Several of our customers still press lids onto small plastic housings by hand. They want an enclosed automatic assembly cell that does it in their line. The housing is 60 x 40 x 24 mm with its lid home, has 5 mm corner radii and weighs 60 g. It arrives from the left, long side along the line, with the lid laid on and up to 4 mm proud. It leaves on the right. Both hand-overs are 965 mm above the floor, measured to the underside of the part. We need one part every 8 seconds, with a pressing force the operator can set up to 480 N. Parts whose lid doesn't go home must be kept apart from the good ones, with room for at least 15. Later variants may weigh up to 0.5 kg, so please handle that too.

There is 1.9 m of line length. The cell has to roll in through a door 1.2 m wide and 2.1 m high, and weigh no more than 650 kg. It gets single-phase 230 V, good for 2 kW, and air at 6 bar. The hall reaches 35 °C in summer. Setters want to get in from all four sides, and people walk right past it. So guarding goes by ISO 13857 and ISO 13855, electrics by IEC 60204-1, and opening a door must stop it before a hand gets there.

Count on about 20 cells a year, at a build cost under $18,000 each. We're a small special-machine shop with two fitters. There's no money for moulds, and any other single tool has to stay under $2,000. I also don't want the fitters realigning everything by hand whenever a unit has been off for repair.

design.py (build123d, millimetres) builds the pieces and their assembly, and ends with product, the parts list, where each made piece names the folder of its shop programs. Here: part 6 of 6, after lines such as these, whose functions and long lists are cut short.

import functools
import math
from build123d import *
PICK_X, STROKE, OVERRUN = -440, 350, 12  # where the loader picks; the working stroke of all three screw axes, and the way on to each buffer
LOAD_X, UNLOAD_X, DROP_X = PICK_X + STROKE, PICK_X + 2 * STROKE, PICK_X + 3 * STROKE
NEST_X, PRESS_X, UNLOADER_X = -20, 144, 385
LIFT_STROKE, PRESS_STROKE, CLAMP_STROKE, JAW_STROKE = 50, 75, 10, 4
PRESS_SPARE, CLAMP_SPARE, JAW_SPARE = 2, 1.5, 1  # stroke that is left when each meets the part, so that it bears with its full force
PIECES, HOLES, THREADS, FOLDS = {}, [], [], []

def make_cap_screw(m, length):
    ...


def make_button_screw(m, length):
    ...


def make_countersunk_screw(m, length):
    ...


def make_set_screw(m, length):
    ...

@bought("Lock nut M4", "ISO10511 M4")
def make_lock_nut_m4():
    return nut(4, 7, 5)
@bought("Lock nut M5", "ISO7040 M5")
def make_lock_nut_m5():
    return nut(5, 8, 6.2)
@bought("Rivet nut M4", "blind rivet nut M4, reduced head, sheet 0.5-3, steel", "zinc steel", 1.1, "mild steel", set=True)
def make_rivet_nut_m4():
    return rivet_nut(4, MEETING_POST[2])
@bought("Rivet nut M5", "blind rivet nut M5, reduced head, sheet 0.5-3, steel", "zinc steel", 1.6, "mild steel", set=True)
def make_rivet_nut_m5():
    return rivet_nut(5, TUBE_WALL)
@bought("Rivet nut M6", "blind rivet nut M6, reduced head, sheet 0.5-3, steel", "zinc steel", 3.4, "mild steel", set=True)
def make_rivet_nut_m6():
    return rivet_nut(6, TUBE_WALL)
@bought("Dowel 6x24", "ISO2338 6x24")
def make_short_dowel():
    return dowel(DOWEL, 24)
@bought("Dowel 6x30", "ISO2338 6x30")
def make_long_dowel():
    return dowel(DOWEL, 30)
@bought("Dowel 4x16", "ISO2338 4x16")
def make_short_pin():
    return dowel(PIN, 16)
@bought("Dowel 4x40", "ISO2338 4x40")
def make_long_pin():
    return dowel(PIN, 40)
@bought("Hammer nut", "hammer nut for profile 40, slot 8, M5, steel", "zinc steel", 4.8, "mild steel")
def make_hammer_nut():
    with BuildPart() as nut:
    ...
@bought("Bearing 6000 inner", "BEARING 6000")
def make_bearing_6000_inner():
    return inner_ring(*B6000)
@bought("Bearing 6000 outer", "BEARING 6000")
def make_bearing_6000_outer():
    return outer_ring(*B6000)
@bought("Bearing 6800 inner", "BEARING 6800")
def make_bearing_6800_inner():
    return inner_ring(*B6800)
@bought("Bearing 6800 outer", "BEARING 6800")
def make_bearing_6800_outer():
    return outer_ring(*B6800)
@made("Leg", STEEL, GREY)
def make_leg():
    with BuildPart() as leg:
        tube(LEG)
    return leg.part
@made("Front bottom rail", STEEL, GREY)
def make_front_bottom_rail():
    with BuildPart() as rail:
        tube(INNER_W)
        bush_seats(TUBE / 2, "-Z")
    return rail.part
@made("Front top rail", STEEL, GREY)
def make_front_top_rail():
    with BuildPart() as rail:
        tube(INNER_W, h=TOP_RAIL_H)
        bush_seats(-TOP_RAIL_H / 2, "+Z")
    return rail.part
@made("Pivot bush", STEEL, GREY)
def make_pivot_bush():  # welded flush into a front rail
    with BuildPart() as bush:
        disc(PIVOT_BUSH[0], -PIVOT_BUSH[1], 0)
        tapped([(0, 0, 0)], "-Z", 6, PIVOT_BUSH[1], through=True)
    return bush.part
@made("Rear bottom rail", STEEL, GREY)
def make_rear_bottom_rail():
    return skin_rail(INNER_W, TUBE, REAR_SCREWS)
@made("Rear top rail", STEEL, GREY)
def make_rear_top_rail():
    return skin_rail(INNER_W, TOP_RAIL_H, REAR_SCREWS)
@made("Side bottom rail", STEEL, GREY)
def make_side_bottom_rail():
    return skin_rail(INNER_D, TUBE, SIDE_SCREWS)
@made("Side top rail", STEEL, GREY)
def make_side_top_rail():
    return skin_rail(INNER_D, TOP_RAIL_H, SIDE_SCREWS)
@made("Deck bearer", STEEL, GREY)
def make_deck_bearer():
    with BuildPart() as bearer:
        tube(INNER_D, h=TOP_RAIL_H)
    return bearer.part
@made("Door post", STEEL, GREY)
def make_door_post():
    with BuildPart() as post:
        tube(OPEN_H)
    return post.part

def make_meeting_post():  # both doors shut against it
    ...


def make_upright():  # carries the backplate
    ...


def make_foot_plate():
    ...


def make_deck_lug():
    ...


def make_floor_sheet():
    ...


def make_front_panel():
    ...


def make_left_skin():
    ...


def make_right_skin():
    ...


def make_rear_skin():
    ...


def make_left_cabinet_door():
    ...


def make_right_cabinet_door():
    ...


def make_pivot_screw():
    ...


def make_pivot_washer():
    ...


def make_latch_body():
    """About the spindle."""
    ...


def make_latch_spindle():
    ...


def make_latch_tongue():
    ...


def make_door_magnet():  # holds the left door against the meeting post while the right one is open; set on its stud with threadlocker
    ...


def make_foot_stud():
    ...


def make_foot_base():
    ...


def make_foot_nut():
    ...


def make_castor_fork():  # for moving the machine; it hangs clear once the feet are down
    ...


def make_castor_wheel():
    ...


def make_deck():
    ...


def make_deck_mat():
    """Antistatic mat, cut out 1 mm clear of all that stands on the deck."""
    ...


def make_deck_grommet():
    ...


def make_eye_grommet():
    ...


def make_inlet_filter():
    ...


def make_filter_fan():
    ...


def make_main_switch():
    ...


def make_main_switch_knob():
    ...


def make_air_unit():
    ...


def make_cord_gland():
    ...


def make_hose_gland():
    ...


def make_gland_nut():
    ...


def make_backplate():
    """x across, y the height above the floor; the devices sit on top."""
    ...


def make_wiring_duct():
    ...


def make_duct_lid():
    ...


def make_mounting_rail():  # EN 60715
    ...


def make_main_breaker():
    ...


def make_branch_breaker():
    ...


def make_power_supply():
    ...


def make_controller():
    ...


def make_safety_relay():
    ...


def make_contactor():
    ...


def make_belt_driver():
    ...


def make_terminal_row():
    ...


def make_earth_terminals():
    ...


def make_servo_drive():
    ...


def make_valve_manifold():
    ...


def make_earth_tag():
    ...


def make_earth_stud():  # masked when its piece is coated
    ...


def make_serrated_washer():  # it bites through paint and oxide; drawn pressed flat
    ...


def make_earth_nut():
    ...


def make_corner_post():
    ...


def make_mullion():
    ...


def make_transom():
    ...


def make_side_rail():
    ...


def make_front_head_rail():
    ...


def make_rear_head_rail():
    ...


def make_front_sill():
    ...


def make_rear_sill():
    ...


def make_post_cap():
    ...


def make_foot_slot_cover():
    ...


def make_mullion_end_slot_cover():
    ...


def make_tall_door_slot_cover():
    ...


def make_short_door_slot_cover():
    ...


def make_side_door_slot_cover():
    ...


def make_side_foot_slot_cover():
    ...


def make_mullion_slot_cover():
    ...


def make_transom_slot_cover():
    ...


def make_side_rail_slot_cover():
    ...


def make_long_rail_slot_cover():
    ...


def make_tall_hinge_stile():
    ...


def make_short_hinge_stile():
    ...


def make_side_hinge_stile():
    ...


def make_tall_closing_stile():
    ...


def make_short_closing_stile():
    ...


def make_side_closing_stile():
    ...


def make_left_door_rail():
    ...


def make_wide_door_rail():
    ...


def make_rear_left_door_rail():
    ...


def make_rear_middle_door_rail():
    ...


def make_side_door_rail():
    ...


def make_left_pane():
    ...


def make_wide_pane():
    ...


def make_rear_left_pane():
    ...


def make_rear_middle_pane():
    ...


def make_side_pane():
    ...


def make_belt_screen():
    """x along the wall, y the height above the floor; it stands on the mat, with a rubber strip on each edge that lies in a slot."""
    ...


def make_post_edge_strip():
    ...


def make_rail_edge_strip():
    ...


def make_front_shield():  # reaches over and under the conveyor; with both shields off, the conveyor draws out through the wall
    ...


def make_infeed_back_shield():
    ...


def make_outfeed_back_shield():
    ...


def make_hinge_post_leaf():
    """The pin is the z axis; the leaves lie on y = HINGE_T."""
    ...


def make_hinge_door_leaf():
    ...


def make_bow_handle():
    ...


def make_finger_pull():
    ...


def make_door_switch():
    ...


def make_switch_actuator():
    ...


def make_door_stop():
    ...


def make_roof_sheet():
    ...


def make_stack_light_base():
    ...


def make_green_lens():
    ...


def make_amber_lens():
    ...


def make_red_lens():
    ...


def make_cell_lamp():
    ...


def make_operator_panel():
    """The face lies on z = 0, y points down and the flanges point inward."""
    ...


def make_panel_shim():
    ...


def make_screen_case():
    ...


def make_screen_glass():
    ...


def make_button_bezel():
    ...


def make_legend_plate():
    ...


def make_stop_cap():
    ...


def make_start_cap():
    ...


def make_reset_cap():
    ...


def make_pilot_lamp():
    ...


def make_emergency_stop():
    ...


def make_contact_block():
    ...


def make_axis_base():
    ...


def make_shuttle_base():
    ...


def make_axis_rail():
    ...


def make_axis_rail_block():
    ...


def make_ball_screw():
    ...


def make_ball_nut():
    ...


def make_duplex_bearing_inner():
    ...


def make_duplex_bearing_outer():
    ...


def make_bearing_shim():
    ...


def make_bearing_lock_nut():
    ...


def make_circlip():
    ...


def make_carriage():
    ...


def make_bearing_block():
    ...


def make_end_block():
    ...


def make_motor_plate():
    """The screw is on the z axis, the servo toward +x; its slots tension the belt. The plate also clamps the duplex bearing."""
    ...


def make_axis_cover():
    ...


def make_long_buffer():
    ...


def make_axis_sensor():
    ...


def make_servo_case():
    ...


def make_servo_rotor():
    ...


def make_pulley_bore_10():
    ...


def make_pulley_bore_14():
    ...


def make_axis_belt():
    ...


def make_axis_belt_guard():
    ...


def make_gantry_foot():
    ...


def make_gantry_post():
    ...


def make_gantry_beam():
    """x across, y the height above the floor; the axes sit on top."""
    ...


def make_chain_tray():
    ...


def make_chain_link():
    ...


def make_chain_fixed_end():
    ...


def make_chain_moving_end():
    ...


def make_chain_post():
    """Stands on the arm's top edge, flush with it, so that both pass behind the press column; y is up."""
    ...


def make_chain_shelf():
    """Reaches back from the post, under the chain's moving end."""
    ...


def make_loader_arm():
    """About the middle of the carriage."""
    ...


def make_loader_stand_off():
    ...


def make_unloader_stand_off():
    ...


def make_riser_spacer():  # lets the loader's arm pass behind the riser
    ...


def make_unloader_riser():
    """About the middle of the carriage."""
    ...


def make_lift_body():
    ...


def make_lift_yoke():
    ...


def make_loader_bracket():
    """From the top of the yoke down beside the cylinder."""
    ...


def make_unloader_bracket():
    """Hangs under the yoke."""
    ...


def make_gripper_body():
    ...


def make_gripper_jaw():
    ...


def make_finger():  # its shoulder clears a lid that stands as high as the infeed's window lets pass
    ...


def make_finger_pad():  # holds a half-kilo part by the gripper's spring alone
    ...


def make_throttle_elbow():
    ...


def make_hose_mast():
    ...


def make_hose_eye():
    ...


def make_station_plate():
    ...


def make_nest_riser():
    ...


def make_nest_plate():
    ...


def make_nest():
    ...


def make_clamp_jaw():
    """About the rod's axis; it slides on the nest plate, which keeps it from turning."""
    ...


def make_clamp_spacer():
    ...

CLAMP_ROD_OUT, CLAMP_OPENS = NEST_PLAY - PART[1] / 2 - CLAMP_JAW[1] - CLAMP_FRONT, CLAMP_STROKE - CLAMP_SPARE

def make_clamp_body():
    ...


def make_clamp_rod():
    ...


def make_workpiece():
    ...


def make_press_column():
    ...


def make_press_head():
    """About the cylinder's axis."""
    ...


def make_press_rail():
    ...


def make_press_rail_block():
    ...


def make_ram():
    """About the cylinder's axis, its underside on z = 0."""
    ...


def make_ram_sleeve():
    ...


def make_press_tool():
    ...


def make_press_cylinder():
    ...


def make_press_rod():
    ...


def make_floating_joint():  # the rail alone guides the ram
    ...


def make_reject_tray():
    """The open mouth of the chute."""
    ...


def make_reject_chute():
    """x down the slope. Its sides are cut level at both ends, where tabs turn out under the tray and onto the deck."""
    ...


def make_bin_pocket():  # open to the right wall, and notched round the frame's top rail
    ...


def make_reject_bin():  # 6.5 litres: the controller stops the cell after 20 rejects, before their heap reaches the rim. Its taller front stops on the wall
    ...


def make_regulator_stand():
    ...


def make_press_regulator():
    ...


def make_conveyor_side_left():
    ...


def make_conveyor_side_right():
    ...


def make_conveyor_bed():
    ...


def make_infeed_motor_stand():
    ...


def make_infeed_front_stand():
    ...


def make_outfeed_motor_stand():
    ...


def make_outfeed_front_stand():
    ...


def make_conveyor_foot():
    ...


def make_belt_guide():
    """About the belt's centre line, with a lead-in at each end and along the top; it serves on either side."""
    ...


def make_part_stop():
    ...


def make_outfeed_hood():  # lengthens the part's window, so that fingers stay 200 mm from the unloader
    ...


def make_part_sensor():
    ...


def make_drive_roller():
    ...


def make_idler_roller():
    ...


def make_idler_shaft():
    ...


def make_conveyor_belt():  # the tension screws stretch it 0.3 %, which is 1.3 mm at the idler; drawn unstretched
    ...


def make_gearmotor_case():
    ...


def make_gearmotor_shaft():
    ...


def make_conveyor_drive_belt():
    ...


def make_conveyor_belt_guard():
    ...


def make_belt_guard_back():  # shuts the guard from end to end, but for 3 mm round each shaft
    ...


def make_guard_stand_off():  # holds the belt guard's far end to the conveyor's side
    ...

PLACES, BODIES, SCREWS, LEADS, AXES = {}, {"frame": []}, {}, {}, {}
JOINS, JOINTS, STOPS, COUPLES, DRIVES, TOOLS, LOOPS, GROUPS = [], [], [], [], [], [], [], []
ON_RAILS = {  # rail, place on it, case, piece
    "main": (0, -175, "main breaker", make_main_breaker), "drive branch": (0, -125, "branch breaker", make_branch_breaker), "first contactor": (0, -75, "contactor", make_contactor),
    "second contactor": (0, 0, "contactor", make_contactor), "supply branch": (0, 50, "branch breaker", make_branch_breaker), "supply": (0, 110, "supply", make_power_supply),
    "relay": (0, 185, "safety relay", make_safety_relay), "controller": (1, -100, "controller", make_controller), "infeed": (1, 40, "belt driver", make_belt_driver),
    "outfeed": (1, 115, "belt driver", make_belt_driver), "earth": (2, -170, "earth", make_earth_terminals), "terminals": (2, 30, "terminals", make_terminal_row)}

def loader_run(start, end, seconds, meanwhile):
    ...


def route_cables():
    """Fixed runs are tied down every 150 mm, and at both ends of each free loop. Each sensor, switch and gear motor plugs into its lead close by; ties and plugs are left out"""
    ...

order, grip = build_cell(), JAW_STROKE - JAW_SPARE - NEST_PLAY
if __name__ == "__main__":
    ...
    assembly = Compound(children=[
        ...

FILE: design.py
        *[place * make_meeting_post() for place in PLACES["Meeting post"]],  # Meeting post
        *[place * make_upright() for place in PLACES["Upright"]],  # Upright
        *[place * make_foot_plate() for place in PLACES["Foot plate"]],  # Foot plate
        *[place * make_deck_lug() for place in PLACES["Deck lug"]],  # Deck lug
        *[place * make_floor_sheet() for place in PLACES["Floor sheet"]],  # Floor sheet
        *[place * make_front_panel() for place in PLACES["Front panel"]],  # Front panel
        *[place * make_left_skin() for place in PLACES["Left skin"]],  # Left skin
        *[place * make_right_skin() for place in PLACES["Right skin"]],  # Right skin
        *[place * make_rear_skin() for place in PLACES["Rear skin"]],  # Rear skin
        *[place * make_left_cabinet_door() for place in PLACES["Left cabinet door"]],  # Left cabinet door
        *[place * make_right_cabinet_door() for place in PLACES["Right cabinet door"]],  # Right cabinet door
        *[place * make_pivot_screw() for place in PLACES["Pivot screw"]],  # Pivot screw
        *[place * make_pivot_washer() for place in PLACES["Pivot washer"]],  # Pivot washer
        *[place * make_latch_body() for place in PLACES["Latch body"]],  # Latch body
        *[place * make_latch_spindle() for place in PLACES["Latch spindle"]],  # Latch spindle
        *[place * make_latch_tongue() for place in PLACES["Latch tongue"]],  # Latch tongue
        *[place * make_door_magnet() for place in PLACES["Door magnet"]],  # Door magnet
        *[place * make_foot_stud() for place in PLACES["Foot stud"]],  # Foot stud
        *[place * make_foot_base() for place in PLACES["Foot base"]],  # Foot base
        *[place * make_foot_nut() for place in PLACES["Foot nut"]],  # Foot nut
        *[place * make_castor_fork() for place in PLACES["Castor fork"]],  # Castor fork
        *[place * make_castor_wheel() for place in PLACES["Castor wheel"]],  # Castor wheel
        *[place * make_deck() for place in PLACES["Deck"]],  # Deck
        *[place * make_deck_mat() for place in PLACES["Deck mat"]],  # Deck mat
        *[place * make_deck_grommet() for place in PLACES["Deck grommet"]],  # Deck grommet
        *[place * make_eye_grommet() for place in PLACES["Eye grommet"]],  # Eye grommet
        *[place * make_inlet_filter() for place in PLACES["Inlet filter"]],  # Inlet filter
        *[place * make_filter_fan() for place in PLACES["Filter fan"]],  # Filter fan
        *[place * make_main_switch() for place in PLACES["Main switch"]],  # Main switch
        *[place * make_main_switch_knob() for place in PLACES["Main switch knob"]],  # Main switch knob
        *[place * make_air_unit() for place in PLACES["Air unit"]],  # Air unit
        *[place * make_cord_gland() for place in PLACES["Cord gland"]],  # Cord gland
        *[place * make_hose_gland() for place in PLACES["Hose gland"]],  # Hose gland
        *[place * make_gland_nut() for place in PLACES["Gland nut"]],  # Gland nut
        *[place * make_backplate() for place in PLACES["Backplate"]],  # Backplate
        *[place * make_wiring_duct() for place in PLACES["Wiring duct"]],  # Wiring duct
        *[place * make_duct_lid() for place in PLACES["Duct lid"]],  # Duct lid
        *[place * make_mounting_rail() for place in PLACES["Mounting rail"]],  # Mounting rail
        *[place * make_main_breaker() for place in PLACES["Main breaker"]],  # Main breaker
        *[place * make_branch_breaker() for place in PLACES["Branch breaker"]],  # Branch breaker
        *[place * make_power_supply() for place in PLACES["Power supply"]],  # Power supply
        *[place * make_controller() for place in PLACES["Controller"]],  # Controller
        *[place * make_safety_relay() for place in PLACES["Safety relay"]],  # Safety relay
        *[place * make_contactor() for place in PLACES["Contactor"]],  # Contactor
        *[place * make_belt_driver() for place in PLACES["Belt driver"]],  # Belt driver
        *[place * make_terminal_row() for place in PLACES["Terminal row"]],  # Terminal row
        *[place * make_earth_terminals() for place in PLACES["Earth terminals"]],  # Earth terminals
        *[place * make_servo_drive() for place in PLACES["Servo drive"]],  # Servo drive
        *[place * make_valve_manifold() for place in PLACES["Valve manifold"]],  # Valve manifold
        *[place * make_earth_tag() for place in PLACES["Earth tag"]],  # Earth tag
        *[place * make_earth_stud() for place in PLACES["Earth stud"]],  # Earth stud
        *[place * make_serrated_washer() for place in PLACES["Serrated washer"]],  # Serrated washer
        *[place * make_earth_nut() for place in PLACES["Earth nut"]],  # Earth nut
        *[place * make_corner_post() for place in PLACES["Corner post"]],  # Corner post
        *[place * make_mullion() for place in PLACES["Mullion"]],  # Mullion
        *[place * make_transom() for place in PLACES["Transom"]],  # Transom
        *[place * make_side_rail() for place in PLACES["Side rail"]],  # Side rail
        *[place * make_front_head_rail() for place in PLACES["Front head rail"]],  # Front head rail
        *[place * make_rear_head_rail() for place in PLACES["Rear head rail"]],  # Rear head rail
        *[place * make_front_sill() for place in PLACES["Front sill"]],  # Front sill
        *[place * make_rear_sill() for place in PLACES["Rear sill"]],  # Rear sill
        *[place * make_post_cap() for place in PLACES["Post cap"]],  # Post cap
        *[place * make_foot_slot_cover() for place in PLACES["Foot slot cover"]],  # Foot slot cover
        *[place * make_mullion_end_slot_cover() for place in PLACES["Mullion end slot cover"]],  # Mullion end slot cover
        *[place * make_tall_door_slot_cover() for place in PLACES["Tall door slot cover"]],  # Tall door slot cover
        *[place * make_short_door_slot_cover() for place in PLACES["Short door slot cover"]],  # Short door slot cover
        *[place * make_side_door_slot_cover() for place in PLACES["Side door slot cover"]],  # Side door slot cover
        *[place * make_side_foot_slot_cover() for place in PLACES["Side foot slot cover"]],  # Side foot slot cover
        *[place * make_mullion_slot_cover() for place in PLACES["Mullion slot cover"]],  # Mullion slot cover
        *[place * make_transom_slot_cover() for place in PLACES["Transom slot cover"]],  # Transom slot cover
        *[place * make_side_rail_slot_cover() for place in PLACES["Side rail slot cover"]],  # Side rail slot cover
        *[place * make_long_rail_slot_cover() for place in PLACES["Long rail slot cover"]],  # Long rail slot cover
        *[place * make_tall_hinge_stile() for place in PLACES["Tall hinge stile"]],  # Tall hinge stile
        *[place * make_short_hinge_stile() for place in PLACES["Short hinge stile"]],  # Short hinge stile
        *[place * make_side_hinge_stile() for place in PLACES["Side hinge stile"]],  # Side hinge stile
        *[place * make_tall_closing_stile() for place in PLACES["Tall closing stile"]],  # Tall closing stile
        *[place * make_short_closing_stile() for place in PLACES["Short closing stile"]],  # Short closing stile
        *[place * make_side_closing_stile() for place in PLACES["Side closing stile"]],  # Side closing stile
        *[place * make_left_door_rail() for place in PLACES["Left door rail"]],  # Left door rail
        *[place * make_wide_door_rail() for place in PLACES["Wide door rail"]],  # Wide door rail
        *[place * make_rear_left_door_rail() for place in PLACES["Rear left door rail"]],  # Rear left door rail
        *[place * make_rear_middle_door_rail() for place in PLACES["Rear middle door rail"]],  # Rear middle door rail
        *[place * make_side_door_rail() for place in PLACES["Side door rail"]],  # Side door rail
        *[place * make_left_pane() for place in PLACES["Left pane"]],  # Left pane
        *[place * make_wide_pane() for place in PLACES["Wide pane"]],  # Wide pane
        *[place * make_rear_left_pane() for place in PLACES["Rear left pane"]],  # Rear left pane
        *[place * make_rear_middle_pane() for place in PLACES["Rear middle pane"]],  # Rear middle pane
        *[place * make_side_pane() for place in PLACES["Side pane"]],  # Side pane
        *[place * make_belt_screen() for place in PLACES["Belt screen"]],  # Belt screen
        *[place * make_post_edge_strip() for place in PLACES["Post edge strip"]],  # Post edge strip
        *[place * make_rail_edge_strip() for place in PLACES["Rail edge strip"]],  # Rail edge strip
        *[place * make_front_shield() for place in PLACES["Front shield"]],  # Front shield
        *[place * make_infeed_back_shield() for place in PLACES["Infeed back shield"]],  # Infeed back shield
        *[place * make_outfeed_back_shield() for place in PLACES["Outfeed back shield"]],  # Outfeed back shield

        *[place * make_hinge_post_leaf() for place in PLACES["Hinge post leaf"]],  # Hinge post leaf
        *[place * make_hinge_door_leaf() for place in PLACES["Hinge door leaf"]],  # Hinge door leaf
        *[place * make_bow_handle() for place in PLACES["Bow handle"]],  # Bow handle
        *[place * make_finger_pull() for place in PLACES["Finger pull"]],  # Finger pull
        *[place * make_door_switch() for place in PLACES["Door switch"]],  # Door switch
        *[place * make_switch_actuator() for place in PLACES["Switch actuator"]],  # Switch actuator
        *[place * make_door_stop() for place in PLACES["Door stop"]],  # Door stop
        *[place * make_roof_sheet() for place in PLACES["Roof sheet"]],  # Roof sheet
        *[place * make_stack_light_base() for place in PLACES["Stack light base"]],  # Stack light base
        *[place * make_green_lens() for place in PLACES["Green lens"]],  # Green lens
        *[place * make_amber_lens() for place in PLACES["Amber lens"]],  # Amber lens
        *[place * make_red_lens() for place in PLACES["Red lens"]],  # Red lens
        *[place * make_cell_lamp() for place in PLACES["Cell lamp"]],  # Cell lamp
        *[place * make_operator_panel() for place in PLACES["Operator panel"]],  # Operator panel
        *[place * make_panel_shim() for place in PLACES["Panel shim"]],  # Panel shim
        *[place * make_screen_case() for place in PLACES["Screen case"]],  # Screen case
        *[place * make_screen_glass() for place in PLACES["Screen glass"]],  # Screen glass
        *[place * make_button_bezel() for place in PLACES["Button bezel"]],  # Button bezel
        *[place * make_legend_plate() for place in PLACES["Legend plate"]],  # Legend plate
        *[place * make_stop_cap() for place in PLACES["Stop cap"]],  # Stop cap
        *[place * make_start_cap() for place in PLACES["Start cap"]],  # Start cap
        *[place * make_reset_cap() for place in PLACES["Reset cap"]],  # Reset cap
        *[place * make_pilot_lamp() for place in PLACES["Pilot lamp"]],  # Pilot lamp
        *[place * make_emergency_stop() for place in PLACES["Emergency stop"]],  # Emergency stop
        *[place * make_contact_block() for place in PLACES["Contact block"]],  # Contact block
        *[place * make_axis_base() for place in PLACES["Axis base"]],  # Axis base
        *[place * make_shuttle_base() for place in PLACES["Shuttle base"]],  # Shuttle base
        *[place * make_axis_rail() for place in PLACES["Axis rail"]],  # Axis rail
        *[place * make_axis_rail_block() for place in PLACES["Axis rail block"]],  # Axis rail block
        *[place * make_ball_screw() for place in PLACES["Ball screw"]],  # Ball screw
        *[place * make_ball_nut() for place in PLACES["Ball nut"]],  # Ball nut
        *[place * make_duplex_bearing_inner() for place in PLACES["Duplex bearing inner"]],  # Duplex bearing inner
        *[place * make_duplex_bearing_outer() for place in PLACES["Duplex bearing outer"]],  # Duplex bearing outer
        *[place * make_bearing_shim() for place in PLACES["Bearing shim"]],  # Bearing shim
        *[place * make_bearing_lock_nut() for place in PLACES["Bearing lock nut"]],  # Bearing lock nut
        *[place * make_circlip() for place in PLACES["Circlip"]],  # Circlip
        *[place * make_carriage() for place in PLACES["Carriage"]],  # Carriage
        *[place * make_bearing_block() for place in PLACES["Bearing block"]],  # Bearing block
        *[place * make_end_block() for place in PLACES["End block"]],  # End block
        *[place * make_motor_plate() for place in PLACES["Motor plate"]],  # Motor plate
        *[place * make_axis_cover() for place in PLACES["Axis cover"]],  # Axis cover
        *[place * make_long_buffer() for place in PLACES["Long buffer"]],  # Long buffer
        *[place * make_axis_sensor() for place in PLACES["Axis sensor"]],  # Axis sensor
        *[place * make_servo_case() for place in PLACES["Servo case"]],  # Servo case
        *[place * make_servo_rotor() for place in PLACES["Servo rotor"]],  # Servo rotor
        *[place * make_pulley_bore_10() for place in PLACES["Pulley bore 10"]],  # Pulley bore 10
        *[place * make_pulley_bore_14() for place in PLACES["Pulley bore 14"]],  # Pulley bore 14
        *[place * make_axis_belt() for place in PLACES["Axis belt"]],  # Axis belt
        *[place * make_axis_belt_guard() for place in PLACES["Axis belt guard"]],  # Axis belt guard
        *[place * make_gantry_foot() for place in PLACES["Gantry foot"]],  # Gantry foot
        *[place * make_gantry_post() for place in PLACES["Gantry post"]],  # Gantry post
        *[place * make_gantry_beam() for place in PLACES["Gantry beam"]],  # Gantry beam
        *[place * make_chain_tray() for place in PLACES["Chain tray"]],  # Chain tray
        *[place * make_chain_link() for place in PLACES["Chain link"]],  # Chain link
        *[place * make_chain_fixed_end() for place in PLACES["Chain fixed end"]],  # Chain fixed end
        *[place * make_chain_moving_end() for place in PLACES["Chain moving end"]],  # Chain moving end
        *[place * make_chain_post() for place in PLACES["Chain post"]],  # Chain post
        *[place * make_chain_shelf() for place in PLACES["Chain shelf"]],  # Chain shelf
        *[place * make_loader_arm() for place in PLACES["Loader arm"]],  # Loader arm
        *[place * make_loader_stand_off() for place in PLACES["Loader stand-off"]],  # Loader stand-off
        *[place * make_unloader_stand_off() for place in PLACES["Unloader stand-off"]],  # Unloader stand-off
        *[place * make_riser_spacer() for place in PLACES["Riser spacer"]],  # Riser spacer
        *[place * make_unloader_riser() for place in PLACES["Unloader riser"]],  # Unloader riser
        *[place * make_lift_body() for place in PLACES["Lift body"]],  # Lift body
        *[place * make_lift_yoke() for place in PLACES["Lift yoke"]],  # Lift yoke
        *[place * make_loader_bracket() for place in PLACES["Loader bracket"]],  # Loader bracket
        *[place * make_unloader_bracket() for place in PLACES["Unloader bracket"]],  # Unloader bracket
        *[place * make_gripper_body() for place in PLACES["Gripper body"]],  # Gripper body
        *[place * make_gripper_jaw() for place in PLACES["Gripper jaw"]],  # Gripper jaw
        *[place * make_finger_pad() for place in PLACES["Finger pad"]],  # Finger pad
        *[place * make_finger() for place in PLACES["Finger"]],  # Finger
        *[place * make_throttle_elbow() for place in PLACES["Throttle elbow"]],  # Throttle elbow
        *[place * make_hose_mast() for place in PLACES["Hose mast"]],  # Hose mast
        *[place * make_hose_eye() for place in PLACES["Hose eye"]],  # Hose eye
        *[place * make_station_plate() for place in PLACES["Station plate"]],  # Station plate
        *[place * make_nest_riser() for place in PLACES["Nest riser"]],  # Nest riser
        *[place * make_nest_plate() for place in PLACES["Nest plate"]],  # Nest plate
        *[place * make_nest() for place in PLACES["Nest"]],  # Nest
        *[place * make_clamp_jaw() for place in PLACES["Clamp jaw"]],  # Clamp jaw
        *[place * make_clamp_spacer() for place in PLACES["Clamp spacer"]],  # Clamp spacer
        *[place * make_clamp_body() for place in PLACES["Clamp body"]],  # Clamp body
        *[place * make_clamp_rod() for place in PLACES["Clamp rod"]],  # Clamp rod
        *[place * make_workpiece() for place in PLACES["Workpiece"]],  # Workpiece
        *[place * make_press_column() for place in PLACES["Press column"]],  # Press column
        *[place * make_press_head() for place in PLACES["Press head"]],  # Press head
        *[place * make_press_rail() for place in PLACES["Press rail"]],  # Press rail
        *[place * make_press_rail_block() for place in PLACES["Press rail block"]],  # Press rail block
        *[place * make_ram() for place in PLACES["Ram"]],  # Ram
        *[place * make_ram_sleeve() for place in PLACES["Ram sleeve"]],  # Ram sleeve
        *[place * make_press_tool() for place in PLACES["Press tool"]],  # Press tool
        *[place * make_press_cylinder() for place in PLACES["Press cylinder"]],  # Press cylinder
        *[place * make_press_rod() for place in PLACES["Press rod"]],  # Press rod
        *[place * make_floating_joint() for place in PLACES["Floating joint"]],  # Floating joint
        *[place * make_reject_tray() for place in PLACES["Reject tray"]],  # Reject tray
        *[place * make_reject_chute() for place in PLACES["Reject chute"]],  # Reject chute
        *[place * make_bin_pocket() for place in PLACES["Bin pocket"]],  # Bin pocket
        *[place * make_reject_bin() for place in PLACES["Reject bin"]],  # Reject bin
        *[place * make_regulator_stand() for place in PLACES["Regulator stand"]],  # Regulator stand
        *[place * make_press_regulator() for place in PLACES["Press regulator"]],  # Press regulator
        *[place * make_conveyor_side_left() for place in PLACES["Conveyor side left"]],  # Conveyor side left
        *[place * make_conveyor_side_right() for place in PLACES["Conveyor side right"]],  # Conveyor side right
        *[place * make_conveyor_bed() for place in PLACES["Conveyor bed"]],  # Conveyor bed
        *[place * make_infeed_motor_stand() for place in PLACES["Infeed motor stand"]],  # Infeed motor stand
        *[place * make_infeed_front_stand() for place in PLACES["Infeed front stand"]],  # Infeed front stand
        *[place * make_outfeed_motor_stand() for place in PLACES["Outfeed motor stand"]],  # Outfeed motor stand
        *[place * make_outfeed_front_stand() for place in PLACES["Outfeed front stand"]],  # Outfeed front stand
        *[place * make_conveyor_foot() for place in PLACES["Conveyor foot"]],  # Conveyor foot
        *[place * make_belt_guide() for place in PLACES["Belt guide"]],  # Belt guide
        *[place * make_part_stop() for place in PLACES["Part stop"]],  # Part stop
        *[place * make_outfeed_hood() for place in PLACES["Outfeed hood"]],  # Outfeed hood
        *[place * make_part_sensor() for place in PLACES["Part sensor"]],  # Part sensor
        *[place * make_drive_roller() for place in PLACES["Drive roller"]],  # Drive roller
        *[place * make_idler_roller() for place in PLACES["Idler roller"]],  # Idler roller
        *[place * make_idler_shaft() for place in PLACES["Idler shaft"]],  # Idler shaft
        *[place * make_conveyor_belt() for place in PLACES["Conveyor belt"]],  # Conveyor belt
        *[place * make_gearmotor_case() for place in PLACES["Gearmotor case"]],  # Gearmotor case
        *[place * make_gearmotor_shaft() for place in PLACES["Gearmotor shaft"]],  # Gearmotor shaft
        *[place * make_conveyor_drive_belt() for place in PLACES["Conveyor drive belt"]],  # Conveyor drive belt
        *[place * make_conveyor_belt_guard() for place in PLACES["Conveyor belt guard"]],  # Conveyor belt guard
        *[place * make_belt_guard_back() for place in PLACES["Belt guard back"]],  # Belt guard back
        *[place * make_guard_stand_off() for place in PLACES["Guard stand-off"]],  # Guard stand-off
        *[place * make_button_screw(3, 5) for place in PLACES["Button screw M3x5"]],  # Button screw M3x5
        *[place * make_button_screw(3, 6) for place in PLACES["Button screw M3x6"]],  # Button screw M3x6
        *[place * make_button_screw(3, 8) for place in PLACES["Button screw M3x8"]],  # Button screw M3x8
        *[place * make_button_screw(3, 12) for place in PLACES["Button screw M3x12"]],  # Button screw M3x12
        *[place * make_button_screw(3, 16) for place in PLACES["Button screw M3x16"]],  # Button screw M3x16
        *[place * make_button_screw(4, 6) for place in PLACES["Button screw M4x6"]],  # Button screw M4x6
        *[place * make_button_screw(4, 8) for place in PLACES["Button screw M4x8"]],  # Button screw M4x8
        *[place * make_button_screw(4, 10) for place in PLACES["Button screw M4x10"]],  # Button screw M4x10
        *[place * make_button_screw(4, 20) for place in PLACES["Button screw M4x20"]],  # Button screw M4x20
        *[place * make_button_screw(4, 30) for place in PLACES["Button screw M4x30"]],  # Button screw M4x30
        *[place * make_button_screw(5, 10) for place in PLACES["Button screw M5x10"]],  # Button screw M5x10
        *[place * make_button_screw(5, 12) for place in PLACES["Button screw M5x12"]],  # Button screw M5x12
        *[place * make_button_screw(5, 16) for place in PLACES["Button screw M5x16"]],  # Button screw M5x16
        *[place * make_button_screw(6, 12) for place in PLACES["Button screw M6x12"]],  # Button screw M6x12
        *[place * make_button_screw(6, 20) for place in PLACES["Button screw M6x20"]],  # Button screw M6x20
        *[place * make_button_screw(8, 20) for place in PLACES["Button screw M8x20"]],  # Button screw M8x20
        *[place * make_cap_screw(3, 12) for place in PLACES["Cap screw M3x12"]],  # Cap screw M3x12
        *[place * make_cap_screw(3, 20) for place in PLACES["Cap screw M3x20"]],  # Cap screw M3x20
        *[place * make_cap_screw(4, 10) for place in PLACES["Cap screw M4x10"]],  # Cap screw M4x10
        *[place * make_cap_screw(4, 12) for place in PLACES["Cap screw M4x12"]],  # Cap screw M4x12
        *[place * make_cap_screw(4, 20) for place in PLACES["Cap screw M4x20"]],  # Cap screw M4x20
        *[place * make_cap_screw(4, 30) for place in PLACES["Cap screw M4x30"]],  # Cap screw M4x30
        *[place * make_cap_screw(4, 35) for place in PLACES["Cap screw M4x35"]],  # Cap screw M4x35
        *[place * make_cap_screw(4, 40) for place in PLACES["Cap screw M4x40"]],  # Cap screw M4x40
        *[place * make_cap_screw(4, 45) for place in PLACES["Cap screw M4x45"]],  # Cap screw M4x45
        *[place * make_cap_screw(4, 50) for place in PLACES["Cap screw M4x50"]],  # Cap screw M4x50
        *[place * make_cap_screw(5, 12) for place in PLACES["Cap screw M5x12"]],  # Cap screw M5x12
        *[place * make_cap_screw(5, 16) for place in PLACES["Cap screw M5x16"]],  # Cap screw M5x16
        *[place * make_cap_screw(5, 20) for place in PLACES["Cap screw M5x20"]],  # Cap screw M5x20
        *[place * make_cap_screw(5, 25) for place in PLACES["Cap screw M5x25"]],  # Cap screw M5x25
        *[place * make_cap_screw(5, 30) for place in PLACES["Cap screw M5x30"]],  # Cap screw M5x30
        *[place * make_cap_screw(5, 40) for place in PLACES["Cap screw M5x40"]],  # Cap screw M5x40
        *[place * make_cap_screw(5, 45) for place in PLACES["Cap screw M5x45"]],  # Cap screw M5x45
        *[place * make_cap_screw(6, 20) for place in PLACES["Cap screw M6x20"]],  # Cap screw M6x20
        *[place * make_cap_screw(6, 25) for place in PLACES["Cap screw M6x25"]],  # Cap screw M6x25
        *[place * make_cap_screw(6, 30) for place in PLACES["Cap screw M6x30"]],  # Cap screw M6x30
        *[place * make_cap_screw(6, 35) for place in PLACES["Cap screw M6x35"]],  # Cap screw M6x35
        *[place * make_cap_screw(8, 12) for place in PLACES["Cap screw M8x12"]],  # Cap screw M8x12
        *[place * make_cap_screw(8, 25) for place in PLACES["Cap screw M8x25"]],  # Cap screw M8x25
        *[place * make_cap_screw(8, 30) for place in PLACES["Cap screw M8x30"]],  # Cap screw M8x30
        *[place * make_cap_screw(8, 35) for place in PLACES["Cap screw M8x35"]],  # Cap screw M8x35
        *[place * make_cap_screw(8, 45) for place in PLACES["Cap screw M8x45"]],  # Cap screw M8x45
        *[place * make_cap_screw(8, 55) for place in PLACES["Cap screw M8x55"]],  # Cap screw M8x55
        *[place * make_cap_screw(10, 40) for place in PLACES["Cap screw M10x40"]],  # Cap screw M10x40
        *[place * make_countersunk_screw(5, 16) for place in PLACES["Countersunk screw M5x16"]],  # Countersunk screw M5x16
        *[place * make_countersunk_screw(5, 35) for place in PLACES["Countersunk screw M5x35"]],  # Countersunk screw M5x35
        *[place * make_countersunk_screw(10, 30) for place in PLACES["Countersunk screw M10x30"]],  # Countersunk screw M10x30
        *[place * make_set_screw(4, 5) for place in PLACES["Set screw M4x5"]],  # Set screw M4x5
        *[place * make_set_screw(4, 8) for place in PLACES["Set screw M4x8"]],  # Set screw M4x8
    ])

    product = {
        "name": "Enclosed automatic assembly cell",
        "yearly": 20,
        "pieces": {**{name: {**make.entry, **({"threads": make.threads} if make.threads and make.entry.get("bought", "")[:3] != "ISO" else {})} for name, make in PIECES.items() if name in PLACES}, **SCREWS},
        "bodies": BODIES,
        "joins": JOINS,
        "joints": JOINTS,
        "stops": STOPS,
        "couples": COUPLES,
        "loops": LOOPS,
        "drives": DRIVES,
        "tools": TOOLS,
        # Rails. 230 V 16 A: mains cord, main switch, main breaker with residual-current trip.
        #   Earth: the cord's core to the earth terminals; from there to frame, backplate, deck, guard, operator panel, skins, cabinet doors, drives, power supply and 0 V.
        #   230 V 10 A: drive branch breaker, two contactors in series, three servo drives (2.8 A each, 8.5 A peak, to the motors).
        #   24 V 10 A: supply branch breaker, power supply, fused terminals; 6.5 A drawn. It keeps the drives' logic and encoders alive through a stop.
        #   Air, 6 bar: air unit with dump valve, 8 mm hose, valve manifold; the press valve is fed through the regulator on the deck.
        # Loader, unloader and shuttle servo: one drive each, by a 7 mm motor cable (4 x 0.75) and a 6 mm encoder cable. Level axes: no holding brakes.
        #   Each axis' two sensors go to its drive's limit inputs, by 3 mm cables: it stops in 3 of the 10 mm that are left to the buffers.
        # Infeed and outfeed gear motor: one belt driver each (3 A peak), by a 4 mm cable with the Hall leads. The infeed stands until the first part is lifted.
        # Lifts, grippers, clamp and press: one valve each, by two 6 mm hoses; the controller switches the coils, and the safety relay their supply.
        # Ten cylinder switches, three part sensors, pressure switch, start and stop button: controller inputs, by 3 or 4 mm cables.
        #   A part is a reject if the press does not reach its lower switch in time: its lid is not home.
        # Screen, pilot lamp and stack light: controller, by 4 mm cables down the left front post. Cell lamp and fan: fused terminals.
        # Emergency stop, reset button, and the ten door switches and the bin's in series: safety relay. It watches the contactors' mirror contacts and the pressure switch.
        #   Its six contacts open both safe-torque-off channels of the drives, both contactors, the belt drivers' 24 V, and that of dump valve and valve coils.
        #   The servos brake dynamically and stand within 55 ms; a hand needs 69 ms from the nearest door (ISO 13855).
        #   All that pushes down or clamps is vented. Checks keep ram and lifts from falling until they are bled, and the grippers keep their part.
        "cables": route_cables(),
        "order": order,
        "show": [
            {"move": {"infeed": 180}, "seconds": 0.3},
            {"move": {"loader grip": grip}, "seconds": 0.15},
            {"move": {"loader lift": LIFT_STROKE, "shuttle travel": LOAD_X - NEST_X, "clamp": CLAMP_OPENS}, "seconds": 0.3},
            *loader_run(0, STROKE, 0.7, {}),
            {"move": {"loader lift": 0}, "seconds": 0.25},
            {"move": {"loader grip": 0, "clamp": 0}, "seconds": 0.15},
            {"move": {"loader lift": LIFT_STROKE}, "seconds": 0.25},
            *loader_run(STROKE, 0, 0.7, {"shuttle travel": (LOAD_X - NEST_X, PRESS_X - NEST_X), "unloader travel": (0, UNLOAD_X - UNLOADER_X), "infeed": (180, 600)}),
            {"move": {"press": PRESS_STROKE - PRESS_SPARE, "loader lift": 0}, "seconds": 0.75},
            {"move": {"press": 0}, "seconds": 0.75},
            {"move": {"shuttle travel": UNLOAD_X - NEST_X}, "seconds": 0.35},
            {"move": {"unloader lift": -LIFT_STROKE}, "seconds": 0.25},
            {"move": {"unloader grip": grip, "clamp": CLAMP_OPENS}, "seconds": 0.15},
            {"move": {"unloader lift": 0}, "seconds": 0.25},
            {"move": {"unloader travel": DROP_X - UNLOADER_X, "shuttle travel": 0, "clamp": 0}, "seconds": 0.8},
            {"move": {"unloader lift": -LIFT_STROKE}, "seconds": 0.25},
            {"move": {"unloader grip": 0, "outfeed": 180}, "seconds": 0.3},
        ],
        "spec": {
            "grams": 557000,
            "volts": 230,
            "watts": 2000,
            "loads": [{"on": "Press tool-1", "newtons": 480, "way": [0, 0, 1]}, {"on": "Nest-1", "newtons": 480, "way": [0, 0, -1]}],  # the press at its regulator's stop
        },
    }
